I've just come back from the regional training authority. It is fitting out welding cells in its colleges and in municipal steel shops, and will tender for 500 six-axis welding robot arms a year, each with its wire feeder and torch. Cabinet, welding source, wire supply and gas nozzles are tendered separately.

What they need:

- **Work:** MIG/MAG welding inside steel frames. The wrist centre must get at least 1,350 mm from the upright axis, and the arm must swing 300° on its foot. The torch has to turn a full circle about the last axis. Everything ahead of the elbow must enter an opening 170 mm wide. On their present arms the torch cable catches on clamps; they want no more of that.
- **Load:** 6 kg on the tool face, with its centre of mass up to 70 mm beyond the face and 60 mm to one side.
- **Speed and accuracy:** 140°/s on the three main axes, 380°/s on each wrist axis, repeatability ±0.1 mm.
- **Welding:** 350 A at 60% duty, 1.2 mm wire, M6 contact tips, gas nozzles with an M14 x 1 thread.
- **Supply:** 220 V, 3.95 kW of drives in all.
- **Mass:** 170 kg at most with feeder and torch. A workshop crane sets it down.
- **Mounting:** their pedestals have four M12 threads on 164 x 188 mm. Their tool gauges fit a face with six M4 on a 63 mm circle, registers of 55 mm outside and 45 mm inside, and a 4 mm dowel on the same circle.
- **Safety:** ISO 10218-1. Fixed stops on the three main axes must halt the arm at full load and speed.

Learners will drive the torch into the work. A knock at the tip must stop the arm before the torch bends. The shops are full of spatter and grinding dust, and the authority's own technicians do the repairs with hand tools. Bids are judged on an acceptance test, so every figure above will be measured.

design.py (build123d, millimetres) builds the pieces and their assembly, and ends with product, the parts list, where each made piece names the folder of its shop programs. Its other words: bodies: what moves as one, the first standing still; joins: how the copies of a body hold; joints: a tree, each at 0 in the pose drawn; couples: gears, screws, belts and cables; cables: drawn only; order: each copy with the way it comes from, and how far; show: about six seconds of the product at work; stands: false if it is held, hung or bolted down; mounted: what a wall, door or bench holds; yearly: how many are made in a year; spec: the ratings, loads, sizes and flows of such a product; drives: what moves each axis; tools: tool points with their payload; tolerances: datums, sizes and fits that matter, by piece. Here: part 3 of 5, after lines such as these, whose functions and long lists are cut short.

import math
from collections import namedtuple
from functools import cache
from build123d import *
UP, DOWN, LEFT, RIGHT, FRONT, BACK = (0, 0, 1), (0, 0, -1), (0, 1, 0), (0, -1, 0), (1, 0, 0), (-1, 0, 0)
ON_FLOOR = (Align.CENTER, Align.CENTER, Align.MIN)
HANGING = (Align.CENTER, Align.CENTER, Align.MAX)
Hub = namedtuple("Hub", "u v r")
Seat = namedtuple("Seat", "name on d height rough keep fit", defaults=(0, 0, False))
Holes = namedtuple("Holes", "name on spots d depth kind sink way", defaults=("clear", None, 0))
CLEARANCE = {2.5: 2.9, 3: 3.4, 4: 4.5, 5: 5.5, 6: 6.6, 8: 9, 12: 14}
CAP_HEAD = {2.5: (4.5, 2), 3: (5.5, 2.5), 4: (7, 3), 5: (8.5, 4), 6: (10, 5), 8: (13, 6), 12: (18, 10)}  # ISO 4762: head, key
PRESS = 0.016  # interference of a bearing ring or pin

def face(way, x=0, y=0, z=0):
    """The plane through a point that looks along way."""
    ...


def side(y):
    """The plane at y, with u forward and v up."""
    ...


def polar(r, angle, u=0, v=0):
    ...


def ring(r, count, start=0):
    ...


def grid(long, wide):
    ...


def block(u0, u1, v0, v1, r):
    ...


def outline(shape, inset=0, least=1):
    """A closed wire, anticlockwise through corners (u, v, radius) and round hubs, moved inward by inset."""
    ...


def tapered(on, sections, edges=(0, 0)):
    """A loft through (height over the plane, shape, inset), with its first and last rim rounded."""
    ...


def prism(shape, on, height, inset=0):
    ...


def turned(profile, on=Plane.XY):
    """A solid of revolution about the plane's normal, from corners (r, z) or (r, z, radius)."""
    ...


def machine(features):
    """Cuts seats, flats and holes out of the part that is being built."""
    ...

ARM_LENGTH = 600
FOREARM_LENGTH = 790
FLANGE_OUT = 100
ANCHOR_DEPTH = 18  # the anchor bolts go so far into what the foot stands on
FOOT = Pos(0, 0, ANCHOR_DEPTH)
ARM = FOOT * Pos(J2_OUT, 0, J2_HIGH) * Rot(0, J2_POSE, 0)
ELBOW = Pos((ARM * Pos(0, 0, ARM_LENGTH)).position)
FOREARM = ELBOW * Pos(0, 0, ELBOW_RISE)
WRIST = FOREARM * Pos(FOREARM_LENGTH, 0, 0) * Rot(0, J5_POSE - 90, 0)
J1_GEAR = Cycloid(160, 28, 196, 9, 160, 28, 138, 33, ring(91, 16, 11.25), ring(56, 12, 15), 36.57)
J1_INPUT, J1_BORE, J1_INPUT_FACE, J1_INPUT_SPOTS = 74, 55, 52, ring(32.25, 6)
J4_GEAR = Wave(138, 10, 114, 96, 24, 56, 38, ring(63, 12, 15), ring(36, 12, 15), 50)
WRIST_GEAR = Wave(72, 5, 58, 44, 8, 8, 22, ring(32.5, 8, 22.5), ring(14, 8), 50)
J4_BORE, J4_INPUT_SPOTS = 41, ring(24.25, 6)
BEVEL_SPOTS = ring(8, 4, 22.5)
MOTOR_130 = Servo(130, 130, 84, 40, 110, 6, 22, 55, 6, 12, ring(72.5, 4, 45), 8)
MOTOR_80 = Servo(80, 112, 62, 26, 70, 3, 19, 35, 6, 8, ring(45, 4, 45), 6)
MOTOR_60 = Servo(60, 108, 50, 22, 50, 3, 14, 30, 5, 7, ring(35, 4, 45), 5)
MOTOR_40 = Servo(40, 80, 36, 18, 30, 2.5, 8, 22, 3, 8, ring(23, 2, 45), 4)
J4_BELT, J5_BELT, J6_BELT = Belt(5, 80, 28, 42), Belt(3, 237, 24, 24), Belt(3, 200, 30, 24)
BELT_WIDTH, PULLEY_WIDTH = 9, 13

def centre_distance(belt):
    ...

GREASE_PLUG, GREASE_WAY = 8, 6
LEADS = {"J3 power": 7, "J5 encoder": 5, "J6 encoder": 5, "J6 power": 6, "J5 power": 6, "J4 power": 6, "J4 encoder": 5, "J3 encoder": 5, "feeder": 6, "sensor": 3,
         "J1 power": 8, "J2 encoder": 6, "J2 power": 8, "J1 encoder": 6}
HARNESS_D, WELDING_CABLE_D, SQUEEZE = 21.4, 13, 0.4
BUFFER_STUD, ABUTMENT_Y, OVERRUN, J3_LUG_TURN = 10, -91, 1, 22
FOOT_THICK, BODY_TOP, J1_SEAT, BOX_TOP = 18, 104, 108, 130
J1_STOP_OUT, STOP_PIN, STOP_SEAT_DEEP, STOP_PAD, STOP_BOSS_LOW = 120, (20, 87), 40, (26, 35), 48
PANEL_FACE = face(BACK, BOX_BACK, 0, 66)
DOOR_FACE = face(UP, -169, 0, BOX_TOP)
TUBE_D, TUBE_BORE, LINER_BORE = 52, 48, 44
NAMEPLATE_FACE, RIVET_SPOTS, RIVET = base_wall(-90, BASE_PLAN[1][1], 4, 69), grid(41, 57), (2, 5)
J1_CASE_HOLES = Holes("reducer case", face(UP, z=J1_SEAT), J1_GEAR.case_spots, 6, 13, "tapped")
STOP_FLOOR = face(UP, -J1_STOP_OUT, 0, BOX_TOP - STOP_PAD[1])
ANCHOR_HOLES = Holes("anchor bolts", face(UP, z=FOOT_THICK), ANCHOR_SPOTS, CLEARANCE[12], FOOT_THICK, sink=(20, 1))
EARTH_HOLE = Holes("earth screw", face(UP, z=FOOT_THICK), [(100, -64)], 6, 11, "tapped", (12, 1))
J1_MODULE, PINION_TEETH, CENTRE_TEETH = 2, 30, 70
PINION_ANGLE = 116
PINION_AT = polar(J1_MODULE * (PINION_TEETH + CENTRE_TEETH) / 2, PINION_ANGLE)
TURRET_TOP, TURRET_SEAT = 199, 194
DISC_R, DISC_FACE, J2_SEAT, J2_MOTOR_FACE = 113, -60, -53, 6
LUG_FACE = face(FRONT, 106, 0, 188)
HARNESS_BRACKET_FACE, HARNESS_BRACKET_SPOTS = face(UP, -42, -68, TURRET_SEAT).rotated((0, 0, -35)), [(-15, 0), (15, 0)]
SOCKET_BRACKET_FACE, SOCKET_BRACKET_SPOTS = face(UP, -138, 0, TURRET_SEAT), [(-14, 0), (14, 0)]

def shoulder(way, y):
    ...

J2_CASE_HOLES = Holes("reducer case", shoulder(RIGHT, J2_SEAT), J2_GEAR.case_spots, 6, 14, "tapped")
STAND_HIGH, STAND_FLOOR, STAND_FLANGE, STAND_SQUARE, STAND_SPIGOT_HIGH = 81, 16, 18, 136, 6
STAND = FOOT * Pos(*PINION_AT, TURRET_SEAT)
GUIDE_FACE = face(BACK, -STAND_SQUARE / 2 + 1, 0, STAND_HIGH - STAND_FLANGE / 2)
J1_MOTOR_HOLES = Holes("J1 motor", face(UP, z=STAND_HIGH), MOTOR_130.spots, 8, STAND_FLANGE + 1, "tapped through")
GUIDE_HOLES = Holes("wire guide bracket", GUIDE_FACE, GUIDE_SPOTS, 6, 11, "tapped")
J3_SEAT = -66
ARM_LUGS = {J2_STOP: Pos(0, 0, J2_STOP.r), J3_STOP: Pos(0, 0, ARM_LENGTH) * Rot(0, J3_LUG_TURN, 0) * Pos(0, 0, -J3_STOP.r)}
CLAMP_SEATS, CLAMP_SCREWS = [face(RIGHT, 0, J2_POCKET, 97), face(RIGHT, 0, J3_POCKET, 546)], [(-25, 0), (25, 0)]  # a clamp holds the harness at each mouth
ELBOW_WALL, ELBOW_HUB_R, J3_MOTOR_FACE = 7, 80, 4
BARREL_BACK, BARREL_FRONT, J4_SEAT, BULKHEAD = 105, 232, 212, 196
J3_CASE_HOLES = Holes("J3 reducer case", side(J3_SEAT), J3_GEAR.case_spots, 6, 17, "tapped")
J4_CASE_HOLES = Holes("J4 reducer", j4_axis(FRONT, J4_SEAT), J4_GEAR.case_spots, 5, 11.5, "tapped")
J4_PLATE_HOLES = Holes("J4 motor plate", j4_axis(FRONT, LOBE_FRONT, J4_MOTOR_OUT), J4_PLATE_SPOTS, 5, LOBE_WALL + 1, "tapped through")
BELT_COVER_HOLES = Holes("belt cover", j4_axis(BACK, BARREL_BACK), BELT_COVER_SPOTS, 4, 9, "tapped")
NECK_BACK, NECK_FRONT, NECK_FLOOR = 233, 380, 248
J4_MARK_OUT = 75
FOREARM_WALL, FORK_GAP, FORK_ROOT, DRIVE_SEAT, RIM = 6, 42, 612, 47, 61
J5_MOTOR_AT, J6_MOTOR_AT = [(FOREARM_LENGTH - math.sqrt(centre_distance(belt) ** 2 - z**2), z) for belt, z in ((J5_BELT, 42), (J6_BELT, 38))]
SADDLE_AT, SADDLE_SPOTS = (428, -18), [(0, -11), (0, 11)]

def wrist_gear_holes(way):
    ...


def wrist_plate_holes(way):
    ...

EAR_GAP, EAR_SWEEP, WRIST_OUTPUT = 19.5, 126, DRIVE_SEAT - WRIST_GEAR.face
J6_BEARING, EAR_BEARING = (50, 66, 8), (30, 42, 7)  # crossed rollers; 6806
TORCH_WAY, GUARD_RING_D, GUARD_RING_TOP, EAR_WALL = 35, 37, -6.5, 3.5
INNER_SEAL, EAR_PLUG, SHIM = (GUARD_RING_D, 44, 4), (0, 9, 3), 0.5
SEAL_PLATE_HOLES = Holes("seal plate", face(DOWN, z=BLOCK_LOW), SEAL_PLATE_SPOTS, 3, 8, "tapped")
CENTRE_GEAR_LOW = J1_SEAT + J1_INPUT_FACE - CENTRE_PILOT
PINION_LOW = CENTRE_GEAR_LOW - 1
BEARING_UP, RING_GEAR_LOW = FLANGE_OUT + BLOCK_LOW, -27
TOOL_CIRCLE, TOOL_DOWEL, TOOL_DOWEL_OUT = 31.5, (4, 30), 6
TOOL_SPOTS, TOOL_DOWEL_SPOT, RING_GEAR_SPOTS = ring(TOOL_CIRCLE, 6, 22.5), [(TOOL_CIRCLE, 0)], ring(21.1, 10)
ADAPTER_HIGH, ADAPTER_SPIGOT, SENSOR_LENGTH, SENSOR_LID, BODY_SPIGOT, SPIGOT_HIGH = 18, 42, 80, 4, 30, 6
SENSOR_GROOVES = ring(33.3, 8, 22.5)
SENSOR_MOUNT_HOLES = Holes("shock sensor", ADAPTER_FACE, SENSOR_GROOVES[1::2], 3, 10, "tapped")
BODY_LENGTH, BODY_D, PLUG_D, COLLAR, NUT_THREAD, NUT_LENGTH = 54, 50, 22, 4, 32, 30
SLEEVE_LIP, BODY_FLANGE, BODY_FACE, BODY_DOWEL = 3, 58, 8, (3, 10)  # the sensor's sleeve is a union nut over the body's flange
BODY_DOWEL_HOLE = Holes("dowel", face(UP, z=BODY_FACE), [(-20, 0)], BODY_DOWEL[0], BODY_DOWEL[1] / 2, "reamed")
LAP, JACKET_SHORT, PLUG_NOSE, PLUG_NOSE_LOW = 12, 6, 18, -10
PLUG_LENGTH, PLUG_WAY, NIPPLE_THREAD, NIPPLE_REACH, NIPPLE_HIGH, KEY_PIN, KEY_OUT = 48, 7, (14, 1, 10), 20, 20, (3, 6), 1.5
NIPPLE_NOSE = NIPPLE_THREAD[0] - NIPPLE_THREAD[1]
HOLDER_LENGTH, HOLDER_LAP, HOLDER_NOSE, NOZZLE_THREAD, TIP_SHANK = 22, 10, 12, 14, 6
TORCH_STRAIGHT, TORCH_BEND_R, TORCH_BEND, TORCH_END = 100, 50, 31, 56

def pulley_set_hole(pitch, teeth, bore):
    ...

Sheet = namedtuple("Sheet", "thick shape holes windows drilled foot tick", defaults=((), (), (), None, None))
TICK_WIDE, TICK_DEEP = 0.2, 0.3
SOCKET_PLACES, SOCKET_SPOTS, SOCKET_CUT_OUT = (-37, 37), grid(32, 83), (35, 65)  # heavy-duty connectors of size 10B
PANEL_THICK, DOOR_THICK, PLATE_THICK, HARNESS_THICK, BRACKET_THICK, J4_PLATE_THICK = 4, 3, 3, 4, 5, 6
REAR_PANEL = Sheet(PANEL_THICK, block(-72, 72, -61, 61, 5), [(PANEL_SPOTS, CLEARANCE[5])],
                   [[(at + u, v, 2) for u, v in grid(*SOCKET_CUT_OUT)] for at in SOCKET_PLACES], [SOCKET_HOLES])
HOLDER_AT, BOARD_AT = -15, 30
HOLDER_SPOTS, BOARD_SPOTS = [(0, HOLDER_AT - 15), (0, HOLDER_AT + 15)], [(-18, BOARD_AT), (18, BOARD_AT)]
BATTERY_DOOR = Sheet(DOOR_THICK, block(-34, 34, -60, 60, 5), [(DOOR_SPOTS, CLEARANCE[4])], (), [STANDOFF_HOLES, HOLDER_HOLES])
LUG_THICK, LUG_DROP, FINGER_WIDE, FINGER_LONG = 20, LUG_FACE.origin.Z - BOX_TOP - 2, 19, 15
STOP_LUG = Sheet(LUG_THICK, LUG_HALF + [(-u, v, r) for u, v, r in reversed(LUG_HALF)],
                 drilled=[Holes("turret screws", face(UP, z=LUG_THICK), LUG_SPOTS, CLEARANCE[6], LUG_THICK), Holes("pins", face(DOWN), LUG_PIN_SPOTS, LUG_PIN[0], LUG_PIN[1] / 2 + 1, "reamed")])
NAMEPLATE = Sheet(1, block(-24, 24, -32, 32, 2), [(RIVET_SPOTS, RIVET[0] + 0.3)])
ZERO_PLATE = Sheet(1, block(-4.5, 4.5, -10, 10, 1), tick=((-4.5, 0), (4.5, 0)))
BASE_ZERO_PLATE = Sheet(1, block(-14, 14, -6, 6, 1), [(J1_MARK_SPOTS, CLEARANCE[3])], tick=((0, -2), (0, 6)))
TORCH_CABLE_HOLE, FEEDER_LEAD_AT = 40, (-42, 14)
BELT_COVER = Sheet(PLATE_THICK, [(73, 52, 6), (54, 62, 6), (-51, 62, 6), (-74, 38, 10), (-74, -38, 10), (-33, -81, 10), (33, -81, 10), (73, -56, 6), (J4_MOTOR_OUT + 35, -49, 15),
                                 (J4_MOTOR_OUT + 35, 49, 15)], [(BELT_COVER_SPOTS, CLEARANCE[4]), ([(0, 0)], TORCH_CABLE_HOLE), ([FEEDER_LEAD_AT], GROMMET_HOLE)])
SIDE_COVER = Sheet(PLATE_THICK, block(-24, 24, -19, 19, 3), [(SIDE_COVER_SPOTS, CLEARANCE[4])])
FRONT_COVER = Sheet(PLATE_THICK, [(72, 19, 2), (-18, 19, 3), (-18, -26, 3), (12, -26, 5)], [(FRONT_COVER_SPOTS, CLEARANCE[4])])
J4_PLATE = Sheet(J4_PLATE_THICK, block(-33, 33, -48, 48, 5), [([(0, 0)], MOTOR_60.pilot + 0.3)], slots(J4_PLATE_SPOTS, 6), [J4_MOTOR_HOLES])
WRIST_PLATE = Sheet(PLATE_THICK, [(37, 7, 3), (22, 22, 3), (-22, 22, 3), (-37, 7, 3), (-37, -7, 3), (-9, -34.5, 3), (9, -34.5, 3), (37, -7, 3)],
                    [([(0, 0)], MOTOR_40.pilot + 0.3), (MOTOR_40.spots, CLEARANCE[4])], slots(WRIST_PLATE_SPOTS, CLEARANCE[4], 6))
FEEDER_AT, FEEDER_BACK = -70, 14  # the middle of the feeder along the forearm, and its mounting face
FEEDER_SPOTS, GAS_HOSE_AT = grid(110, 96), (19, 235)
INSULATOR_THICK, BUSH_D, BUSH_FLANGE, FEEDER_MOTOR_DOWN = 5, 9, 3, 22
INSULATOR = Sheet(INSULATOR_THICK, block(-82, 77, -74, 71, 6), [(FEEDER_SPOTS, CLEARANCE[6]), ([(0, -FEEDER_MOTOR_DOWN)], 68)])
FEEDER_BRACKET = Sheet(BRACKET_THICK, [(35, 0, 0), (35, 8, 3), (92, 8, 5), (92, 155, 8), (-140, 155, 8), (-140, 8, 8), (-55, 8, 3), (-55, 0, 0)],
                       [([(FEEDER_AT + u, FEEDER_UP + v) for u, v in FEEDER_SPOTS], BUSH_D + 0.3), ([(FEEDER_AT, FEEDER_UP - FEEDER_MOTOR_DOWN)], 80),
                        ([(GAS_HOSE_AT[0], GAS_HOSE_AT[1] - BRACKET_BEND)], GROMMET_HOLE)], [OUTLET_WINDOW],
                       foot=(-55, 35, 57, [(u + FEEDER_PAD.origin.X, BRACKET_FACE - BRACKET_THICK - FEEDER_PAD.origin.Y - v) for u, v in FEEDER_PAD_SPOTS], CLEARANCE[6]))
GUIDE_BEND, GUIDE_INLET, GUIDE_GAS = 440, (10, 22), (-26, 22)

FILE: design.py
GUIDE_DROP = GUIDE_BEND - TURRET_SEAT - GUIDE_FACE.origin.Z
GUIDE_BRACKET = Sheet(BRACKET_THICK, [(50, 0, 0), (28, 14, 4), (28, GUIDE_DROP - 40, 8), (46, GUIDE_DROP - 20, 5), (46, GUIDE_DROP + 10, 4), (-48, GUIDE_DROP + 10, 4), (-48, 0, 0)],
                      [([(u, GUIDE_DROP) for u, _ in GUIDE_HOLES.spots], CLEARANCE[6])], foot=(-48, 50, 42, [GUIDE_INLET, GUIDE_GAS], 12.5))
HARNESS_UP, HARNESS_HOLE, HARNESS_FOOT = 34, 28, 11
HARNESS_BRACKET = Sheet(HARNESS_THICK, [(29, 0, 0), (29, HARNESS_UP + 20, 18), (-29, HARNESS_UP + 20, 18), (-29, 0, 0)], [([(0, HARNESS_UP)], HARNESS_HOLE)],
                        foot=(-29, 29, 20, [(u, HARNESS_FOOT) for u, _ in HARNESS_BRACKET_SPOTS], CLEARANCE[5]))
WELDING_SOCKET_UP, WELDING_SOCKET_THREAD = 26, 30
SOCKET_BRACKET = Sheet(HARNESS_THICK, [(25, 0, 0), (25, 50, 12), (-25, 50, 12), (-25, 0, 0)], [([(0, WELDING_SOCKET_UP)], WELDING_SOCKET_THREAD + 0.5)],
                       foot=(-25, 25, 20, [(u, HARNESS_FOOT) for u, _ in SOCKET_BRACKET_SPOTS], CLEARANCE[6]))

# Two of these halves squeeze the harness and the welding cable between them
CLAMP_THICK, CLAMP_HIGH, CLAMP_HALF, CABLE_LANE, HARNESS_LANE = 12, 20, 31, -13, 8
CLAMP_BAYS = [(CABLE_LANE, (WELDING_CABLE_D - SQUEEZE) / 2), (HARNESS_LANE, (HARNESS_D - SQUEEZE) / 2)]
HARNESS_CLAMP = Sheet(CLAMP_THICK, [(CLAMP_HALF, 0, 0), (CLAMP_HALF, CLAMP_HIGH, 1.5), (-CLAMP_HALF, CLAMP_HIGH, 1.5), (-CLAMP_HALF, 0, 0),
                                    *(p for at, r in CLAMP_BAYS for p in ((at - r - 0.2, 0, 0), (at - r - 0.2, r, r - 0.2), (at + r + 0.2, r, r - 0.2), (at + r + 0.2, 0, 0)))],
                      drilled=[Holes("arm screws", face(LEFT, 0, CLAMP_HIGH, CLAMP_THICK / 2), CLAMP_SCREWS, CLEARANCE[5], CLAMP_HIGH)])
# A saddle presses the two leads of a wrist motor against the inside of the cheek
SADDLE_HIGH = 14
SADDLE_THREADS = Holes("cheek screws", face(RIGHT, 0, 0, CLAMP_THICK / 2), [(v, 0) for _, v in SADDLE_SPOTS], 4, SADDLE_HIGH, "tapped through")
LEAD_SADDLE = Sheet(CLAMP_THICK, [(17, 0, 0), (17, SADDLE_HIGH, 3), (-17, SADDLE_HIGH, 3), (-17, 0, 0), (-5.7, 0, 0), (-5.7, 4.2, 2), (5.7, 6, 2), (5.7, 0, 0)], drilled=[SADDLE_THREADS])
# A rubber bush in the mouth of the J1 tube grips the harness and the four leads of J1 and J2, so that no twist reaches the turret
HARNESS_IN_TUBE = (0, -8)
BUSH_SPOTS = {"J1 power": (12.5, 7), "J2 encoder": (4, 14), "J2 power": (-6, 12.5), "J1 encoder": (-14, 5)}
LEAD_BUSH = Sheet(8, [Hub(0, 0, LINER_BORE / 2 + 0.2)], [([HARNESS_IN_TUBE], HARNESS_D - SQUEEZE), *(([spot], LEADS[name] - SQUEEZE / 2) for name, spot in BUSH_SPOTS.items())])
# A rubber wall shuts the forearm's motor room against spatter; the torch cable and the sensor's lead slide through it
TORCH_CABLE_D, SENSOR_LEAD_OUT, SPATTER_WALL_AT = 20, 12, 600
SPATTER_WALL = Sheet(8, block(4.8 - FORK_GAP, FORK_GAP - 4.8, -28.5, 64, 5), windows=[[Hub(0, 0, TORCH_CABLE_D / 2 + 0.6), Hub(SENSOR_LEAD_OUT, 0, 2.5)]])


def foot_shape(sizes):
    x0, x1, length = sizes.foot[:3]
    return [(x0, 0, 0), (x1, 0, 0), (x1, length, 4), (x0, length, 4)]


def sheet_piece(sizes):
    t = sizes.thick
    with BuildPart() as part:
        with BuildSketch():
            add(Face(outline(sizes.shape)))
            for spots, d in sizes.holes:
                with Locations(*spots):
                    Circle(d / 2, mode=Mode.SUBTRACT)
            for window in sizes.windows:
                add(Face(outline(window)), mode=Mode.SUBTRACT)
        extrude(amount=t, dir=UP)
        if sizes.foot:  # inside radius of one thickness
            x0, x1, _, spots, d = sizes.foot
            with BuildSketch(Plane.XZ):
                Polygon((x0, 0), (x1, 0), (x1, t), (x0, t), align=None)
            revolve(axis=Axis((0, 0, 2 * t), BACK), revolution_arc=90)
            with BuildSketch(face(RIGHT, 0, -t, 2 * t)):
                add(Face(outline(foot_shape(sizes))))
                with Locations(*spots):
                    Circle(d / 2, mode=Mode.SUBTRACT)
            extrude(amount=t, dir=RIGHT)
        if sizes.tick:
            add(prism([Hub(*end, TICK_WIDE / 2) for end in sizes.tick], face(UP, z=t - TICK_DEEP), TICK_DEEP), mode=Mode.SUBTRACT)
        machine(sizes.drilled)
    return part.part


def make_rear_panel():
    return sheet_piece(REAR_PANEL)


def make_battery_door():
    return sheet_piece(BATTERY_DOOR)


def make_stop_lug():
    return sheet_piece(STOP_LUG)


def make_nameplate():
    return sheet_piece(NAMEPLATE)


def make_belt_cover():
    return sheet_piece(BELT_COVER)


def make_elbow_side_cover():
    return sheet_piece(SIDE_COVER)


def make_elbow_front_cover():
    return sheet_piece(FRONT_COVER)


def make_j4_motor_plate():
    return sheet_piece(J4_PLATE)


def make_wrist_motor_plate():
    return sheet_piece(WRIST_PLATE)


def make_feeder_bracket():
    return sheet_piece(FEEDER_BRACKET)


def make_guide_bracket():
    return sheet_piece(GUIDE_BRACKET)


def make_harness_bracket():
    return sheet_piece(HARNESS_BRACKET)


def make_socket_bracket():
    return sheet_piece(SOCKET_BRACKET)


def make_harness_clamp():
    return sheet_piece(HARNESS_CLAMP)


def make_lead_saddle():
    return sheet_piece(LEAD_SADDLE)


def make_lead_bush():
    return sheet_piece(LEAD_BUSH)


def make_feeder_insulator():
    return sheet_piece(INSULATOR)


def make_spatter_wall():
    return sheet_piece(SPATTER_WALL)


def make_zero_plate():
    return sheet_piece(ZERO_PLATE)


def make_base_zero_plate():
    return sheet_piece(BASE_ZERO_PLATE)


BOARD_SIZE, BOARD_THICK, BOARD_HOLE, STANDOFF_HIGH = (44, 26), 1.6, 3.2, 8  # encoder backup board


def make_backup_board():
    with BuildPart() as part:
        with BuildSketch():
            Rectangle(*BOARD_SIZE)
            with Locations(*((u, 0) for u, _ in BOARD_SPOTS)):
                Circle(BOARD_HOLE / 2, mode=Mode.SUBTRACT)
        extrude(amount=BOARD_THICK)
    return part.part


# ---------------------------------------------------------------- Bought pieces


def hexagon(flats, on, height):
    return Solid.extrude(on * Face(Wire.make_polygon(ring(flats / math.sqrt(3), 6))), on.z_dir * height)


@cache
def make_cap_screw(d, length):
    head, key = CAP_HEAD[d]
    with BuildPart() as part:
        add(turned([(0, -length), (d / 2, -length), (d / 2, 0), (head / 2, 0), (head / 2, 0.9 * d), (head / 2 - 0.1 * d, d), (0, d)]))
        add(hexagon(key, face(DOWN, z=d), 0.55 * d), mode=Mode.SUBTRACT)
    return part.part


@cache
def make_set_screw(d, length):
    with BuildPart() as part:
        Cylinder(d / 2, length, align=HANGING)
        add(hexagon(d / 2, face(DOWN), 0.39 * length), mode=Mode.SUBTRACT)
    return part.part


@cache
def make_ring(bore, outside, height):
    """A bearing ring, lip seal, sealing cap, shim, bush, tube, standoff or cell."""
    with BuildPart() as part:
        Cylinder(outside / 2, height, align=ON_FLOOR)
        if bore:
            Cylinder(bore / 2, height, align=ON_FLOOR, mode=Mode.SUBTRACT)
    return part.part


def make_dowel(d, length, pressed=None):
    """pressed: from where to where it sits in its tight hole; the interference is drawn on the pin"""
    with BuildPart() as part:
        add(turned([(0, 0), (0.4 * d, 0), (d / 2, 0.1 * d), (d / 2, length - 0.1 * d), (0.4 * d, length), (0, length)]))
        if pressed:
            low, high = pressed
            add(Solid.make_cylinder((d + PRESS) / 2, high - low - 0.1 * d, face(UP, z=low + 0.1 * d)))
    return part.part


def make_diamond_pin(d, length):
    """A dowel whose upper half bears on two lands, across the x axis."""
    with BuildPart() as part:
        add(make_dowel(d, length, (0, length / 2)))
        add([prism([(way * 0.12 * d, -d / 2, 0), (way * d, -d / 2, 0), (way * d, d / 2, 0), (way * 0.12 * d, d / 2, 0), (way * 0.35 * d, 0, 0)][::way], face(UP, z=length / 2), length / 2)
             for way in (-1, 1)], mode=Mode.SUBTRACT)
    return part.part


def bearing_ring(sizes, outer):
    bore, outside, height = sizes
    middle = (bore + outside) / 2
    return make_ring(middle + 0.2, outside, height) if outer else make_ring(bore, middle - 0.2, height)


def make_thin_nut():
    with BuildPart() as part:
        add(hexagon(18, Plane.XY, 6))
        Cylinder(6, 6, align=ON_FLOOR, mode=Mode.SUBTRACT)
    return part.part


EYE_BOLTS = {8: (13, 23, 36, 20, 36.5), 12: (20.5, 30, 54, 30, 53)}  # stem, collar, ring outside and inside, height; M8 is a swivel eye, M12 is to DIN 580


@cache
def make_eye_bolt(d):
    length, collar, outside, inside, high = EYE_BOLTS[d]
    with BuildPart() as part:
        add(turned([(0, -length), (d / 2, -length), (d / 2, 0), (collar / 2, 0), (collar / 2, 0.15 * collar), (0.35 * collar, 0.35 * collar), (0, 0.35 * collar)]))
        with Locations(face(RIGHT, z=high - outside / 2)):
            Torus((outside + inside) / 4, (outside - inside) / 4)
    return part.part


def make_rivet():
    d, length = RIVET
    with BuildPart() as part:
        add(turned([(0, -length), (d / 2, -length), (d / 2, 0), (1.85, 0), (1.85, 1.3, 1.2), (0, 1.3)]))
    return part.part

@cache
def make_buffer(stop):
    """Solid polyurethane on a steel plate with an M8 stud."""
    with BuildPart() as part:
        add(turned([(0, -BUFFER_STUD), (4, -BUFFER_STUD), (4, 0), (stop.d / 2, 0), (stop.d / 2, stop.high, 2), (0, stop.high)]))
    return part.part


def make_insulating_bush():
    with BuildPart() as part:
        add(turned([(3.1, 0.3 - BRACKET_THICK), (BUSH_D / 2, 0.3 - BRACKET_THICK), (BUSH_D / 2, 0), (9, 0), (9, BUSH_FLANGE), (3.1, BUSH_FLANGE)]))
    return part.part


def make_grommet(hole, t=PLATE_THICK):
    r = hole / 2
    with BuildPart() as part:
        add(turned([(r - 2, -2), (r - 0.5, -2), (r + 0.8, 0), (r, 0), (r, t), (r + 2, t), (r + 1.5, t + 1.5), (r - 2, t + 1.5)]))
    return part.part


def make_harness_grommet():
    """Split rubber that fills the hole of the harness bracket and grips the harness"""
    bore, r = (HARNESS_D - SQUEEZE) / 2, HARNESS_HOLE / 2
    with BuildPart() as part:
        add(turned([(bore, -4), (r + 1.5, -4), (r + 1.5, 0), (r, 0), (r, HARNESS_THICK), (r + 1.5, HARNESS_THICK), (r + 1.5, HARNESS_THICK + 4), (bore, HARNESS_THICK + 4)]))
    return part.part


O_RING_CORD, O_RING_DOWN = 2, 8


def make_o_ring(gear):
    with BuildPart() as part:
        Torus(gear.spigot / 2 - 0.8, O_RING_CORD / 2)
    return part.part


def main_bearings(r, play):
    """The shoulder between a reducer's two main bearings, from its low side up."""
    return [(r, -20 - play), (r + 4, -20 - play), (r + 4, play - 12), (r, play - 12)]


def make_cycloid_case(gear):
    r, c, groove = gear.spigot / 2 - 0.01, gear.carrier / 2 + 0.3, O_RING_DOWN
    with BuildPart() as part:
        add(turned([(c, -gear.depth), (r - 1, -gear.depth), (r, 1 - gear.depth), (r, -groove - 1.4), (r - 1.6, -groove - 1.4), (r - 1.6, 1.4 - groove), (r, 1.4 - groove), (r, 0),
                    (gear.flange / 2, 0), (gear.flange / 2, gear.thick), (gear.barrel / 2, gear.thick), (gear.barrel / 2, gear.rise - 1), (gear.barrel / 2 - 1, gear.rise), (c, gear.rise),
                    *reversed(main_bearings(c, 0.05))]))
        machine([Holes("case", face(UP, z=gear.thick), gear.case_spots, CLEARANCE[6], gear.thick)])
    return part.part


def carrier_holes(gear):
    return Holes("output", face(UP, z=gear.face), gear.output_spots, 8, 20, "tapped")


def make_cycloid_carrier(gear, bore, through=False, grease=(), dowels=()):
    """grease: where a way leads from the output face through the gears to the motor's side; dowels: their spots and sizes."""
    r, end = gear.carrier / 2 - 0.01, gear.face if through else gear.face - 6
    with BuildPart() as part:
        add(turned([(bore / 2, 2 - gear.depth), (r, 2 - gear.depth), *main_bearings(r, 0), (r, gear.face - 0.5), (r - 0.5, gear.face), (bore / 2 * through, gear.face),
                    *([] if through else [(0, end), (bore / 2, end)])]))
        machine([carrier_holes(gear), *(Holes("grease way", face(UP, z=gear.face), [spot], GREASE_WAY, gear.face + gear.depth) for spot in grease),
                 *(Holes("dowel", face(UP, z=gear.face), [spot], d, length / 2 + 1, "reamed") for spot, (d, length) in dowels)])
    return part.part


J1_INPUT_HOLES = Holes("centre gear", face(UP, z=J1_INPUT_FACE), J1_INPUT_SPOTS, 4, 10, "tapped")


def make_hollow_input():
    with BuildPart() as part:
        add(turned([(J1_BORE / 2, 2 - J1_GEAR.depth), (J1_INPUT / 2 - 0.01, 2 - J1_GEAR.depth), (J1_INPUT / 2 - 0.01, J1_INPUT_FACE), (J1_BORE / 2, J1_INPUT_FACE)]))
        machine([J1_INPUT_HOLES])
    return part.part


def input_set_hole(motor):
    return Holes("set screw", face(BACK, -motor.shaft / 2 - 7, 0, motor.pilot_high + 12), [(0, 0)], 6, 8, "tapped through")


def make_input_gear(motor, length):
    """The reducer's input gear, keyed to the motor shaft; measured from the motor's flange."""
    r, bore, start = motor.shaft / 2 + 7, motor.shaft / 2, motor.pilot_high + 2
    with BuildPart() as part:
        add(turned([(bore, start), (r, start), (r, length), (0, length), (0, motor.shaft_length + 1), (bore, motor.shaft_length + 1)]))
        with Locations((0, 0, start)):
            Box(bore + motor.key / 2, motor.key, motor.shaft_length - start, align=(Align.MIN, Align.CENTER, Align.MIN), mode=Mode.SUBTRACT)
        machine([input_set_hole(motor)])
    return part.part


def motor_flange_holes(motor):
    if motor is MOTOR_40:
        return Holes("flange", Plane.XY, motor.spots, motor.screw, motor.flange, "tapped through")
    return Holes("flange", Plane.XY, motor.spots, CLEARANCE[motor.screw], motor.flange)


def rotor_room(motor):
    return 0.27 * motor.frame, -0.62 * motor.length, -motor.flange - 4


PLUG_THREAD, SMALL_PLUG, SMALL_PLUG_THREAD = (16, 1, 7), (12, 18), (9, 0.5, 5)


def receptacles(motor):
    """The sockets for power and encoder. Those of the smallest frame are sunk, so that it passes its window."""
    if motor is MOTOR_40:
        return [face(RIGHT, x, -motor.frame / 2 - 0.5, 7 - motor.length) for x in (-9, 9)]
    return [face(LEFT, 0, 0.69 * motor.frame, -0.53 * motor.length), face(LEFT, 0, motor.cap / 2 + 1, -motor.length - min(17, motor.cap_length / 2))]


def receptacle(socket):
    d, _, length = PLUG_THREAD
    return turned([(0, -4), (10, -4), (10, 0), (d / 2, 0), (d / 2, length), (0, length)], socket)


def socket_threads(sockets, sunk=False):
    d, pitch, length = SMALL_PLUG_THREAD if sunk else PLUG_THREAD
    return [{"male": not sunk, "d": d, "pitch": pitch, "from": socket.origin, "to": socket.offset(-length - 1 if sunk else length).origin} for socket in sockets]


@cache
def make_motor_case(motor):
    """Stator, brake and encoder in their housing, with its terminal box."""
    half, notch = motor.frame / 2, 0.215 * motor.frame
    quarter = [(half, half - notch), (half - 0.45 * notch, half - notch), (half - notch, half - 0.45 * notch), (half - notch, half)]
    section = [(u * math.cos(a) - v * math.sin(a), u * math.sin(a) + v * math.cos(a), 1) for a in (k * math.pi / 2 for k in range(4)) for u, v in quarter]
    core, back, front = rotor_room(motor)
    with BuildPart() as part:
        add(prism(block(-half, half, -half, half, 0.08 * motor.frame), face(DOWN), motor.flange))
        add(prism(section, face(DOWN, z=-motor.flange), motor.length - motor.flange))
        add(turned([(0, -motor.length - motor.cap_length), (motor.cap / 2, -motor.length - motor.cap_length, 3), (motor.cap / 2, -motor.length), (0, -motor.length)]))
        Cylinder(motor.pilot / 2 - 0.01, motor.pilot_high, align=ON_FLOOR)
        if motor is MOTOR_130:
            with Locations(*((u * half, v * 29, -motor.length / 2 - 6) for u in (-1, 1) for v in (-1, 1))):
                Box(4, 5, motor.length - 44, mode=Mode.SUBTRACT)  # cooling grooves
        if motor is MOTOR_40:
            add(prism(block(-17, 17, -half - 0.5, -10, 1), face(UP, z=-motor.length), 14))
            machine([Holes("socket", socket, [(0, 0)], SMALL_PLUG_THREAD[0], SMALL_PLUG_THREAD[2] + 1) for socket in receptacles(motor)])
        else:
            add([receptacle(socket) for socket in receptacles(motor)])
            add(prism(block(-0.19 * motor.frame, 0.19 * motor.frame, -0.22 * motor.length, 0.22 * motor.length, 3), face(LEFT, 0, half, -0.53 * motor.length), 0.19 * motor.frame))
        add(turned([(0, back - 1), (core + 0.5, back - 1), (core + 0.5, front + 1), (motor.shaft / 2 + 0.05, front + 1),
                    (motor.shaft / 2 + 0.05, motor.pilot_high), (0, motor.pilot_high)]), mode=Mode.SUBTRACT)
        machine([motor_flange_holes(motor)])
    return part.part


@cache
def make_motor_rotor(motor):
    core, back, front = rotor_room(motor)
    r = motor.shaft / 2 - 0.005
    with BuildPart() as part:
        add(turned([(0, back), (core, back), (core, front), (r, front), (r, motor.shaft_length - 0.5), (r - 0.5, motor.shaft_length), (0, motor.shaft_length)]))
        with Locations((0, 0, motor.pilot_high + 6)):
            Box(r + 0.4 * motor.key, motor.key - 0.02, motor.shaft_length - motor.pilot_high - 8, align=(Align.MIN, Align.CENTER, Align.MIN))
    return part.part


@cache
def make_motor_plug():
    """The angled metal plug of the larger motors and the feeder."""
    with BuildPart() as part:
        add(turned([(0, 8), (8, 8), (8, 0), (11, 0), (11, 10), (9, 10), (9, 30, 4), (0, 30)]))
        add(turned([(0, 0), (8.5, 0), (8.5, 16), (11, 16), (11, 30), (8, 34), (0, 34)], face(FRONT, z=20)))
    return part.part


@cache
def make_small_plug():
    (d, length), (stem_d, _, stem_length) = SMALL_PLUG, SMALL_PLUG_THREAD
    with BuildPart() as part:
        add(turned([(0, -stem_length), (stem_d / 2, -stem_length), (stem_d / 2, 0), (d / 2, 0), (d / 2, length - 6), (d / 2 - 2, length), (0, length)]))
    return part.part


def make_j4_reducer_case():
    g = J4_GEAR
    with BuildPart() as part:
        add(turned([(g.input / 2 + 0.3, -28), (g.body / 2 - 1, -28), (g.body / 2 - 0.01, -27), (g.body / 2 - 0.01, 0), (g.flange / 2, 0), (g.flange / 2, g.thick), (g.body / 2, g.thick),
                    (g.body / 2, g.face - 5), (g.output / 2 + 0.3, g.face - 5), (g.output / 2 + 0.3, -0.5), (g.input / 2 + 0.3, -0.5)]))
        machine([Holes("case", face(UP, z=g.thick), g.case_spots, CLEARANCE[5], g.thick)])
    return part.part


J4_OUTPUT_THREADS = Holes("output", face(UP, z=J4_GEAR.face), J4_GEAR.output_spots, 5, 10, "tapped")
J4_INPUT_THREADS = Holes("pulley", face(DOWN, z=-J4_GEAR.tail), J4_INPUT_SPOTS, 3, 8, "tapped")
J5_OUTPUT_THREADS = Holes("output", face(UP, z=WRIST_GEAR.face), WRIST_GEAR.output_spots, 4, WRIST_GEAR.face + 1, "tapped through")
J6_OUTPUT_THREADS = J5_OUTPUT_THREADS._replace(spots=BEVEL_SPOTS)


def make_j4_reducer_output():
    with BuildPart() as part:
        add(make_ring(J4_BORE, J4_GEAR.output - 0.02, J4_GEAR.face))
        machine([J4_OUTPUT_THREADS])
    return part.part


def make_j4_reducer_input():
    with BuildPart() as part:
        with Locations((0, 0, -J4_GEAR.tail)):
            add(make_ring(J4_BORE, J4_GEAR.input - 0.02, J4_GEAR.tail - 0.3))
        machine([J4_INPUT_THREADS])
    return part.part


@cache
def make_wrist_reducer_case():
    g = WRIST_GEAR
    with BuildPart() as part:
        add(turned([(g.input / 2 + 0.05, -8), (27, -8), (27, -g.thick), (g.flange / 2, -g.thick), (g.flange / 2, 0), (g.body / 2 - 0.01, 0), (g.body / 2 - 0.01, 5), (g.body / 2 - 0.5, 5.5),
                    (g.output / 2 + 0.2, 5.5), (g.output / 2 + 0.2, -4.6), (g.input / 2 + 0.05, -4.6)]))
        machine([Holes("case", Plane.XY, g.case_spots, CLEARANCE[3], g.thick)])
    return part.part


def make_wrist_reducer_output(tapped):
    """Its threads run through into the grease room, so the J5 and the J6 unit each have only their own"""
    with BuildPart() as part:
        with Locations((0, 0, -1)):
            Cylinder(WRIST_GEAR.output / 2 - 0.01, WRIST_GEAR.face + 1, align=ON_FLOOR)
        machine([tapped, Seat("pilot", face(UP, z=WRIST_GEAR.face - 3), 8, 3)])
    return part.part


@cache
def make_wrist_reducer_input():
    r = WRIST_GEAR.input / 2 - 0.005
    with BuildPart() as part:
        add(turned([(0, -WRIST_GEAR.tail), (r, -WRIST_GEAR.tail), (r, -4.3), (21, -4.3), (21, -1.3), (0, -1.3)]))
        with Locations((0, 0, 2 - WRIST_GEAR.tail)):
            Box(r + 1.2, 2.98, 10, align=(Align.MIN, Align.CENTER, Align.MIN))
    return part.part


BEVEL_MODULE, BEVEL_PINION, BEVEL_RING, BEVEL_FACE, BEVEL_BACKLASH = 1.5, 24, 40, 6.5, 0.03
RING_SCREW_SEAT, PINION_SCREW_SEAT = -21.5, 29
PINION_SHIM, RING_SHIM = (22, 30, SHIM), (J6_BEARING[0], 62, SHIM)  # DIN 988


def bevel_teeth(teeth, mate):
    """Straight 20 degree bevel teeth, with the apex at the origin and the gear below it; the first tooth lies on the x axis."""
    pitch, heel = math.atan2(teeth, mate), BEVEL_MODULE * math.hypot(teeth, mate) / 2
    base, tip, root = math.asin(math.sin(pitch) * math.cos(math.radians(20))), pitch + 0.95 * BEVEL_MODULE / heel, pitch - 1.25 * BEVEL_MODULE / heel

    def roll(cone_angle):
        a = max(cone_angle, base)
        return math.acos(min(math.cos(a) / math.cos(base), 1)) / math.sin(base) - math.acos(min(math.tan(base) / math.tan(a), 1))

    def at(distance, a):
        return distance / math.cos(a - pitch) * math.sin(a), -distance / math.cos(a - pitch) * math.cos(a)

    thick = (math.pi - BEVEL_BACKLASH / BEVEL_MODULE) / 2
    flank = [(a, math.degrees(thick / teeth + roll(pitch) - roll(a))) for a in (root, *(pitch + k * (tip - pitch) for k in (-0.6, -0.2, 0.2, 0.6, 1)))]
    rim = [polar(math.tan(a), 360 * k / teeth + way * half) for k in range(teeth) for way in (-1, 1) for a, half in flank[::-way]]
    cone_of_teeth = Solid.make_loft([Wire.make_polygon([(h * u, h * v, -h) for u, v in rim]) for h in (8, 40)], ruled=True)
    toe, beyond = heel - BEVEL_FACE, tip + 0.02
    return cone_of_teeth, [at(heel, root - 0.01), at(heel, beyond), at(toe, beyond), at(toe, root - 0.01)]


def make_ring_gear():
    teeth, band = bevel_teeth(BEVEL_RING, BEVEL_PINION)
    pilot, bore = J6_BEARING[0] / 2, GUARD_RING_D / 2
    with BuildPart() as part:
        add(turned([(bore, RING_GEAR_LOW - 2.5), (pilot, RING_GEAR_LOW - 2.5), (pilot, RING_GEAR_LOW), (band[0][0], RING_GEAR_LOW), *band, (band[3][0], RING_SCREW_SEAT), (bore, RING_SCREW_SEAT)]))
        add(teeth, mode=Mode.INTERSECT)
        machine([Holes("flange screws", face(UP, z=-14), RING_GEAR_SPOTS, CLEARANCE[2.5], 16, sink=(4.8, -14 - RING_SCREW_SEAT))])
    return part.part


def make_bevel_pinion():
    teeth, band = bevel_teeth(BEVEL_PINION, BEVEL_RING)
    hub, shoulder = (EAR_BEARING[0] + PRESS) / 2, 0.5 + EAR_BEARING[2] - WRIST_OUTPUT
    with BuildPart() as part:
        add(turned([(0, shoulder), (band[0][0], shoulder), *band, (12, band[3][1]), (12, -PINION_SCREW_SEAT), (0, -PINION_SCREW_SEAT)]))
        add(teeth, mode=Mode.INTERSECT)
        add(turned([(0, -WRIST_OUTPUT - 2), (3.99, -WRIST_OUTPUT - 2), (3.99, SHIM - WRIST_OUTPUT), (hub, SHIM - WRIST_OUTPUT), (hub, shoulder), (0, shoulder)]))
        machine([Holes("reducer screws", face(UP, z=-PINION_SCREW_SEAT), BEVEL_SPOTS, CLEARANCE[4], WRIST_OUTPUT - PINION_SCREW_SEAT)])
    return part.part


SOCKET_FLANGE, SOCKET_HIGH, SOCKET_REAR, HOOD_HIGH = 4.5, 27, 22, 45


@cache
def make_socket_housing():
    """Bulkhead housing of a heavy-duty connector, with its two locking levers, and behind it the insert and the clamp that holds its cables."""
    with BuildPart() as part:
        add(prism(block(-21.7, 21.7, -46.5, 46.5, 4), Plane.XY, SOCKET_FLANGE))
        add(prism(block(-21, 21, -36.5, 36.5, 5), Plane.XY, SOCKET_HIGH))
        add(prism(block(-17, 17, -32, 32, 3), face(DOWN), SOCKET_REAR))
        for end in (-1, 1):
            with Locations(face(FRONT, 0, 12 * end, 14)):
                Cylinder(3, 50)
            for x in (-25.2, 23.2):
                add(prism([Hub(12 * end, 14, 5), Hub(24 * end, SOCKET_HIGH + 9, 7)], face(FRONT, x), 2))
        machine([Holes("screws", face(UP, z=SOCKET_FLANGE), SOCKET_SPOTS, CLEARANCE[4], SOCKET_FLANGE)])
    return part.part


@cache
def make_socket_hood():
    plan = block(-21.5, 21.5, -36.5, 36.5, 6)
    with BuildPart() as part:
        add(tapered(face(UP, z=SOCKET_HIGH), [(0, plan, 0), (HOOD_HIGH - 8, plan, 0.5), (HOOD_HIGH, block(-19, 19, -30, 30, 6), 0)]))
        with Locations(*(face(FRONT, 0, v, SOCKET_HIGH + 9) for v in (-24, 24))):
            Cylinder(5, 46)  # locking pins
    return part.part


@cache
def make_feed_through(grip):
    """A bulkhead fitting with an M12 stem, for the gas or the wire conduit."""
    with BuildPart() as part:
        add(turned([(0, -grip - 10), (6, -grip - 10), (6, 0), (8, 0), (8, 34), (6, 38), (0, 38)]))
        add(hexagon(19, Plane.XY, 7))
    return part.part


SOCKET_STEM, SOCKET_BACK_LONG = 16, 46


def make_welding_socket():
    """A twist-lock socket for the source's cable; its brass core lies in two plastic shells that clamp the bracket"""
    with BuildPart() as part:
        add(turned([(0, -SOCKET_STEM), (WELDING_SOCKET_THREAD / 2, -SOCKET_STEM), (WELDING_SOCKET_THREAD / 2, 0), (20, 0), (20, 12), (18, 14), (6.5, 14), (6.5, -12), (0, -12)]))
    return part.part


def make_socket_back():
    """The rear shell, which covers the lug of the welding cable and grips its sheath"""
    with BuildPart() as part:
        add(turned([(WELDING_SOCKET_THREAD / 2, 0), (19, 0), (19, 16), (13, 22), (10, SOCKET_BACK_LONG), (0, SOCKET_BACK_LONG), (0, 14), (WELDING_SOCKET_THREAD / 2, 14)]))
    return part.part


CELL_D, CELL_LENGTH, CELL_PLACES, CELL_UP = 14.5, 50.5, (-11, 11), 9.25  # ER14505


def make_cell_holder():
    with BuildPart() as part:
        Box(40, 56, 12, align=ON_FLOOR)
        with Locations(*(face(RIGHT, u, 0, CELL_UP) for u in CELL_PLACES)):
            Cylinder(CELL_D / 2, CELL_LENGTH, mode=Mode.SUBTRACT)
        machine([Holes("screws", face(UP, z=12), [(0, -15), (0, 15)], CLEARANCE[3], 12, sink=(6, 7))])
    return part.part


# The wire feeder, about the wire's line in the middle of the drive; its mounting face looks toward +y.
FEEDER_HALF, FEEDER_LOW, FEEDER_TOP, FEEDER_FACE, FEEDER_PLATE = 76, -61, 90, -48, 7
FEEDER_THREADS = Holes("bracket", face(LEFT, 0, FEEDER_BACK, 12), FEEDER_SPOTS, 6, FEEDER_BACK - FEEDER_PLATE, "tapped through")
FEEDER_SOCKET = face(RIGHT, 66, FEEDER_PLATE - 4, -45)  # clear of the screw beside it
ROLL_SPOTS, ROLL_R = grid(50, 31), 15
OUTLET_TUBE = 25.8, TORCH_CABLE_HOLE - 3.8, 70.5  # rubber over the torch cable; it grips the outlet, and passes the belt cover's screws as the feeder goes in
WINDOWS = [[(-66, 50, 5), (-66, -4, 5), (-28, -4, 4), (-11, 16, 4), (-11, 50, 5)], [(60, 50, 5), (6, 50, 5), (6, 16, 4), (26, -12, 4), (60, -12, 5)]]


HINGE_PLACES, LATCH_STUD = (-48, 48), face(LEFT, -3, FEEDER_FACE, -15)


def roll_axles():
    return [Solid.make_cylinder(5, 31, face(LEFT, u, -18, v)) for u, v in ROLL_SPOTS]


def hinge_pins():
    return [Solid.make_cylinder(2, 44, face(FRONT, x - 22, 9, FEEDER_TOP + 2)) for x in HINGE_PLACES]


def outlet_stem():
    return Solid.make_cylinder(6, 20, face(FRONT, FEEDER_HALF - 18))


def make_feeder_body():
    with BuildPart() as part:
        add(prism(block(-FEEDER_HALF, FEEDER_HALF, FEEDER_LOW, FEEDER_TOP - 2, 4), side(FEEDER_BACK), FEEDER_BACK - FEEDER_PLATE))
        add(prism(block(-FEEDER_HALF + 6, FEEDER_HALF - 2, FEEDER_LOW, FEEDER_LOW + 3, 0), side(FEEDER_PLATE), FEEDER_PLATE - FEEDER_FACE - 2))
        add(turned([(0, 0), (33, 0), (33, 42), (29, 42), (29, 122, 5), (0, 122)], face(LEFT, 0, FEEDER_BACK, -10)))  # gear motor with encoder
        with Locations(*((x, 9.5, FEEDER_TOP + 1) for x in HINGE_PLACES)):
            Box(36, 9, 8)
        with Locations((68, -1, 0)):
            Box(14, 18, 20)  # holds the outlet
        add(receptacle(FEEDER_SOCKET))
        add([*roll_axles(), *hinge_pins(), outlet_stem()], mode=Mode.SUBTRACT)
        machine([FEEDER_THREADS])
    return part.part


def make_feeder_drive():
    """Four driven rolls with their pressure arms and the inlet, centre and outlet guides."""
    with BuildPart() as part:
        add(prism(block(-48, 48, -36, 40, 5), side(FEEDER_PLATE), 2))
        with Locations(side(0)), Locations(*ROLL_SPOTS):
            Cylinder(ROLL_R, 10)
        add(roll_axles())
        with Locations((-52, -2, 0), (52, -2, 0), (0, -2, 0)):
            Box(12, 18, 14)
        with Locations((-52, -4, 7), (52, -4, 7)):
            Cylinder(6, 34, align=ON_FLOOR)
    return part.part


def make_feeder_outlet():
    """The brass outlet that takes the torch cable and the welding current."""
    with BuildPart() as part:
        add(outlet_stem())
        add(turned([(0, FEEDER_HALF + 2), (13, FEEDER_HALF + 2), (13, FEEDER_HALF + 26), (10, FEEDER_HALF + 26), (10, FEEDER_HALF + 36), (0, FEEDER_HALF + 36)], face(FRONT)))
        add(Solid.make_cylinder(6, 24, face(RIGHT, FEEDER_HALF + 13)))
        add(Solid.make_cylinder(7, 34, face(UP, FEEDER_HALF + 13, -3)))  # gas valve
    return part.part


def make_feeder_cover():
    section = [(FEEDER_FACE, FEEDER_LOW + 3, 0), (FEEDER_PLATE - 5, FEEDER_LOW + 3, 0), (FEEDER_PLATE - 5, FEEDER_TOP + 1, 0), (FEEDER_FACE + 16, FEEDER_TOP + 1, 3), (FEEDER_FACE, FEEDER_TOP - 16, 3)]
    hollow = [(FEEDER_FACE + 2, -90, 0), (20, -90, 0), (20, FEEDER_TOP - 1, 0), (FEEDER_FACE + 17, FEEDER_TOP - 1, 2), (FEEDER_FACE + 2, FEEDER_TOP - 17, 2)]
    notch = [(FEEDER_FACE + 5, -90, 0), (20, -90, 0), (20, 58, 0), (-22, 58, 2), (FEEDER_FACE + 5, 30, 2)]
    with BuildPart() as part:
        add(prism(section, face(FRONT, -FEEDER_HALF), 2 * FEEDER_HALF))
        add(prism(hollow, face(FRONT, 2 - FEEDER_HALF), 2 * FEEDER_HALF - 4), mode=Mode.SUBTRACT)
        add(prism(notch, face(FRONT, 0), FEEDER_HALF), mode=Mode.SUBTRACT)
        add(Solid.make_cylinder(9, 20, face(BACK, 10 - FEEDER_HALF)), mode=Mode.SUBTRACT)
        add([*(prism(window, side(FEEDER_FACE + 2), 2) for window in WINDOWS), Solid.make_cylinder(4, 2, LATCH_STUD)], mode=Mode.SUBTRACT)
        with Locations(*((LATCH_STUD.origin.X + x, FEEDER_FACE, z) for x in (-42, 44) for z in (-22, -28))):
            Box(60, 0.8, 0.8, mode=Mode.SUBTRACT)  # pressed lines beside and under the latch
        with Locations((LATCH_STUD.origin.X, FEEDER_FACE, -44)):
            Box(0.8, 0.8, 14, mode=Mode.SUBTRACT)
        with Locations(*((x + end, 6, FEEDER_TOP + 2) for x in HINGE_PLACES for end in (-20, 20))):
            Box(4, 12, 6)
        add(hinge_pins())
    return part.part


def make_feeder_window(shape):
    with BuildPart() as part:
        add(prism(shape, side(FEEDER_FACE + 2), 1.5))
    return part.part


def make_feeder_latch():
    with BuildPart() as part:
        add(prism(block(-13, 7, -35, 5, 2), side(FEEDER_FACE), 3))
        add(Solid.make_cylinder(4, 8, LATCH_STUD))
    return part.part


SENSOR_HOLES = Holes("lid", face(DOWN, z=-SENSOR_LID), SENSOR_GROOVES[::2], 3, SENSOR_LID, "tapped through")
SLEEVE_TOP, SLEEVE_GAP, SLEEVE_THREAD, SLEEVE_THREAD_END = -32, 0.5, 60, -42  # the sleeve goes on after the screws in the grooves


def make_shock_sensor():
    low, core = BODY_FACE - SENSOR_LENGTH, SLEEVE_THREAD / 2
    with BuildPart() as part:
        add(turned([(BODY_SPIGOT / 2, low), (core - 1, low), (core - 1, SLEEVE_THREAD_END), (core, SLEEVE_THREAD_END), (core, SLEEVE_TOP), (35.8, SLEEVE_TOP), (35.8, 0),
                    (ADAPTER_SPIGOT / 2, 0), (ADAPTER_SPIGOT / 2, -SPIGOT_HIGH - 1), (13.5, -SPIGOT_HIGH - 1), (13.5, low + SPIGOT_HIGH + 1), (BODY_SPIGOT / 2, low + SPIGOT_HIGH + 1)]))
        add([prism([Hub(u, v, 3), Hub(1.2 * u, 1.2 * v, 3)], SENSOR_HOLES.on, -SLEEVE_TOP - SENSOR_LID) for u, v in SENSOR_GROOVES], mode=Mode.SUBTRACT)
        machine([SENSOR_HOLES, Holes("adapter", SENSOR_HOLES.on, SENSOR_MOUNT_HOLES.spots, CLEARANCE[3], SENSOR_LID),
                 Holes("tool dowel", face(UP), TOOL_DOWEL_SPOT, TOOL_DOWEL[0], TOOL_DOWEL_OUT + 1), BODY_DOWEL_HOLE._replace(on=face(DOWN, z=low), depth=BODY_DOWEL_HOLE.depth + 1)])
    return part.part


def make_sensor_sleeve():
    low, core = -SENSOR_LENGTH, SLEEVE_THREAD / 2
    with BuildPart() as part:
        add(turned([(BODY_D / 2 + 0.2, low - 6), (28, low - 4), (28, low), (33, low), (35, low + 2), (35, low + 11), (34, low + 12), (37, low + 15), (37, -44), (35.5, -39), (36.3, -39),
                    (36.3, SLEEVE_TOP - SLEEVE_GAP), (core, SLEEVE_TOP - SLEEVE_GAP), (core, SLEEVE_THREAD_END - 1), (core + 0.2, SLEEVE_THREAD_END - 1),
                    (core + 0.2, low + SLEEVE_LIP), (BODY_D / 2 + 0.2, low + SLEEVE_LIP)]))
    return part.part


def make_cable_nipple():
    """The crimped end of the torch cable; liner and gas pass through it"""
    d, _, length = NIPPLE_THREAD
    with BuildPart() as part:
        add(turned([(PLUG_WAY / 2, -NIPPLE_REACH), (NIPPLE_NOSE / 2 - 0.1, -NIPPLE_REACH), (NIPPLE_NOSE / 2 - 0.1, -length), (d / 2, -length), (d / 2, 0),
                    (TORCH_CABLE_D / 2, 0), (TORCH_CABLE_D / 2, NIPPLE_HIGH), (PLUG_WAY / 2, NIPPLE_HIGH)]))
    return part.part


TIP_LENGTH, WIRE_WAY, LINER_D = 62, 1.3, 4


def make_contact_tip():
    with BuildPart() as part:
        add(turned([(WIRE_WAY / 2, -TIP_LENGTH), (1.1, -TIP_LENGTH), (2.4, 22 - TIP_LENGTH), (3.5, 0), (3, 0), (3, TIP_SHANK),
                    (LINER_D / 2 + 0.2, TIP_SHANK), (WIRE_WAY / 2, TIP_SHANK - 3)]))  # the liner ends in the cone
    return part.part


# ---------------------------------------------------------------- Places


def on(frame, plane, u=0, v=0, height=0):
    return frame * plane.location * Pos(u, v, height)


def world(place, x=0, y=0, z=0):
    return tuple((place * Pos(x, y, z)).position)


def heading(place, way=UP):
    return tuple((place * Pos(way)).position - place.position)


def wrist_drive(way, at):
    """At a wrist motor's flange, with x along its belt."""
    return on(FOREARM, Plane(origin=(at[0], way[1] * DRIVE_SEAT, at[1]), x_dir=(FOREARM_LENGTH - at[0], 0, -at[1]), z_dir=way))


FLIP, HALF_TURN = Rot(180, 0, 0), Rot(0, 0, 180)
PANEL, DOOR = on(FOOT, PANEL_FACE), on(FOOT, DOOR_FACE)
SOCKETS = [PANEL * Pos(u, 0, PANEL_THICK) for u in SOCKET_PLACES]
HOLDER = DOOR * Pos(0, HOLDER_AT) * FLIP
BOARD = DOOR * Pos(0, BOARD_AT, DOOR_THICK - STANDOFF_HIGH) * FLIP
NAMEPLATE_AT, STOP_AT, LUG_AT = on(FOOT, NAMEPLATE_FACE), on(FOOT, STOP_FLOOR, height=-STOP_SEAT_DEEP), on(FOOT, LUG_FACE)
ZERO_PLATES = [LUG_AT * Pos(0, 6 - LUG_DROP, LUG_THICK) * Rot(0, 0, 90), *(on(FOREARM, side(-J4_MARK_OUT), x) for x in (BARREL_FRONT - 5.5, NECK_BACK + 6))]

J1_UNIT, J2_UNIT, J3_UNIT, J4_UNIT = on(FOOT, J1_CASE_HOLES.on), on(FOOT, J2_CASE_HOLES.on), on(ELBOW, J3_CASE_HOLES.on), on(ELBOW, J4_CASE_HOLES.on)
J2_CARRIER, J3_CARRIER = on(ARM, side(J2_SEAT)), on(ARM, side(J3_SEAT), 0, ARM_LENGTH)
J5_UNIT, J6_UNIT = (on(FOREARM, wrist_gear_holes(way).on) * FLIP for way in (RIGHT, LEFT))
J5_OUTPUT_AT = on(WRIST, face(LEFT, y=-DRIVE_SEAT))
BEVEL = on(WRIST, side(0)) * Rot(0, 0, 180 / BEVEL_PINION)
PINION_TURN = 180  # its set screw faces the stand's window
CENTRE_TURN = PINION_ANGLE - (PINION_TURN - PINION_ANGLE - 180 / PINION_TEETH) * PINION_TEETH / CENTRE_TEETH
CENTRE_GEAR_AT = FOOT * Pos(0, 0, CENTRE_GEAR_LOW) * Rot(0, 0, CENTRE_TURN)
J1_PINION = FOOT * Pos(*PINION_AT, PINION_LOW) * Rot(0, 0, PINION_TURN)
J1_ROTOR = J1_PINION * Pos(0, 0, TURRET_SEAT + STAND_HIGH - PINION_LOW) * FLIP

J1_MOTOR = on(STAND, J1_MOTOR_HOLES.on) * FLIP * HALF_TURN
J2_MOTOR, J3_MOTOR = on(FOOT, shoulder(RIGHT, J2_MOTOR_FACE)), on(ELBOW, side(J3_MOTOR_FACE))
J4_PLATE_AT = on(ELBOW, J4_PLATE_HOLES.on)
J4_MOTOR = J4_PLATE_AT * Pos(0, 0, J4_PLATE_THICK) * FLIP
J4_PULLEY_AT = J4_UNIT * Pos(0, 0, 2 - J4_GEAR.tail) * FLIP
J5_MOTOR, J6_MOTOR = on(FOREARM, wrist_plate_holes(RIGHT).on), on(FOREARM, wrist_plate_holes(LEFT).on) * HALF_TURN
J5_ROTOR, J6_ROTOR = wrist_drive(RIGHT, J5_MOTOR_AT), wrist_drive(LEFT, J6_MOTOR_AT)
J5_INPUT, J6_INPUT = J5_ROTOR * Pos(centre_distance(J5_BELT), 0, 0) * Rot(0, 0, 180 / J5_BELT.driven), J6_ROTOR * Pos(centre_distance(J6_BELT), 0, 0)
J4_PULLEY_UP, WRIST_PULLEY_UP, BELT_UP = Pos(0, 0, 16.5), Pos(0, 0, WRIST_GEAR.tail - PULLEY_WIDTH), Pos(0, 0, (PULLEY_WIDTH - BELT_WIDTH) / 2)
INPUT_GEAR_REACH = 94
J4_MOTOR_CASE = J4_MOTOR * Rot(0, 0, -90)  # its sockets look to the left
FEEDER = FOREARM * Pos(FEEDER_AT, 0, 0)
MOTOR_PLUGS = {f"{joint} {use}": on(place, socket) * Rot(0, 0, turn)
               for joint, place, motor, turns in (("J1", J1_MOTOR, MOTOR_130, (-90, 90)), ("J2", J2_MOTOR, MOTOR_130, (180, 180)), ("J3", J3_MOTOR, MOTOR_80, (0, 0)),
                                                  ("J4", J4_MOTOR_CASE, MOTOR_60, (-110, -125)))
               for use, socket, turn in zip(("power", "encoder"), receptacles(motor), turns)} | {"feeder": on(FEEDER, FEEDER_SOCKET)}
WRIST_PLUGS = {f"{joint} {use}": on(place, socket) for joint, place, uses in (("J5", J5_MOTOR, ("power", "encoder")), ("J6", J6_MOTOR, ("encoder", "power")))
               for use, socket in zip(uses, receptacles(MOTOR_40))}

GUIDE = on(STAND, GUIDE_FACE, 0, -GUIDE_DROP)
GUIDE_FOOT = on(GUIDE, face(RIGHT, 0, -2 * BRACKET_THICK, 2 * BRACKET_THICK))
WIRE_INLET, GAS_INLET = GUIDE_FOOT * Pos(*GUIDE_INLET), GUIDE_FOOT * Pos(*GUIDE_GAS, -BRACKET_THICK) * FLIP
HARNESS_BRACKET_PLACE, SOCKET_BRACKET_PLACE = (on(FOOT, seat, 0, HARNESS_FOOT + 2 * HARNESS_THICK, 2 * HARNESS_THICK) * Rot(90, 0, 0) for seat in (HARNESS_BRACKET_FACE, SOCKET_BRACKET_FACE))
SOCKET_BACK = SOCKET_BRACKET_PLACE * Pos(0, WELDING_SOCKET_UP, HARNESS_THICK)
BELT_COVER_AT = on(ELBOW, BELT_COVER_HOLES.on)
SEAL_PLATE_AT = on(WRIST, SEAL_PLATE_HOLES.on)
TOOL = WRIST * Pos(0, 0, -FLANGE_OUT)
SENSOR = TOOL * Pos(0, 0, -ADAPTER_HIGH)
TORCH = SENSOR * Pos(0, 0, -SENSOR_LENGTH)
PLUG = TORCH * Pos(0, 0, -BODY_LENGTH)
TORCH_NECK = PLUG * Pos(0, 0, LAP - COLLAR)
TORCH_HEAD = TORCH_NECK * Pos(-TORCH_BEND_R, 0, -TORCH_STRAIGHT) * Rot(0, TORCH_BEND, 0) * Pos(TORCH_BEND_R, 0, -TORCH_END)
TIP = TORCH_HEAD * Pos(0, 0, -HOLDER_LENGTH)
J2_BUFFERS, J3_BUFFERS = ([on(ARM * lug, face(way, way[0] * stop.lug / 2, stop.y)) for way in (FRONT, BACK)] for stop, lug in ARM_LUGS.items())

CLAMP_HALVES = [on(ARM, seat, height=CLAMP_HIGH) * Rot(turn, 0, 0) * Pos(0, 0, -CLAMP_THICK / 2) for turn in (-90, 90) for seat in CLAMP_SEATS]
SADDLES = [on(FOREARM, Plane(origin=(SADDLE_AT[0], way[1] * (FORK_GAP - 5), SADDLE_AT[1]), x_dir=UP, z_dir=(way[1], 0, 0)), height=-CLAMP_THICK / 2) for way in (RIGHT, LEFT)]

# ---------------------------------------------------------------- Screws

Screws = namedtuple("Screws", "body standard d length places")


def cap_screws(body, frame, holes, grip, length, d=None):
    """Cap screws whose heads bear so far above a pattern of holes."""
    return Screws(body, "ISO4762", d or holes.d, length, [on(frame, holes.on, u, v, grip) for u, v in holes.spots])


def together(first, second):
    return first._replace(places=first.places + second.places)


def set_screws(body, frame, holes, sunk, length):
    return cap_screws(body, frame, holes, -sunk, length)._replace(standard="ISO4026")


def shaft_screw(body, frame, holes, shaft, length):
    """A set screw with its tip on the shaft."""
    return set_screws(body, frame, holes, abs(holes.on.origin.X) - shaft / 2 - length, length)


def pulley_screw(body, frame, belt, teeth, shaft):
    return shaft_screw(body, frame, pulley_set_hole(belt.pitch, teeth, shaft), shaft, 5)


# Class 12.9, with thread lock; the grease plugs take thread sealant, and the joint faces of the grease rooms liquid gasket
SCREWS = {
    "Anchor bolt": cap_screws("base", FOOT, ANCHOR_HOLES, -1, FOOT_THICK - 1 + ANCHOR_DEPTH, 12),
    "Earth screw": cap_screws("base", FOOT, EARTH_HOLE, -1, 8),
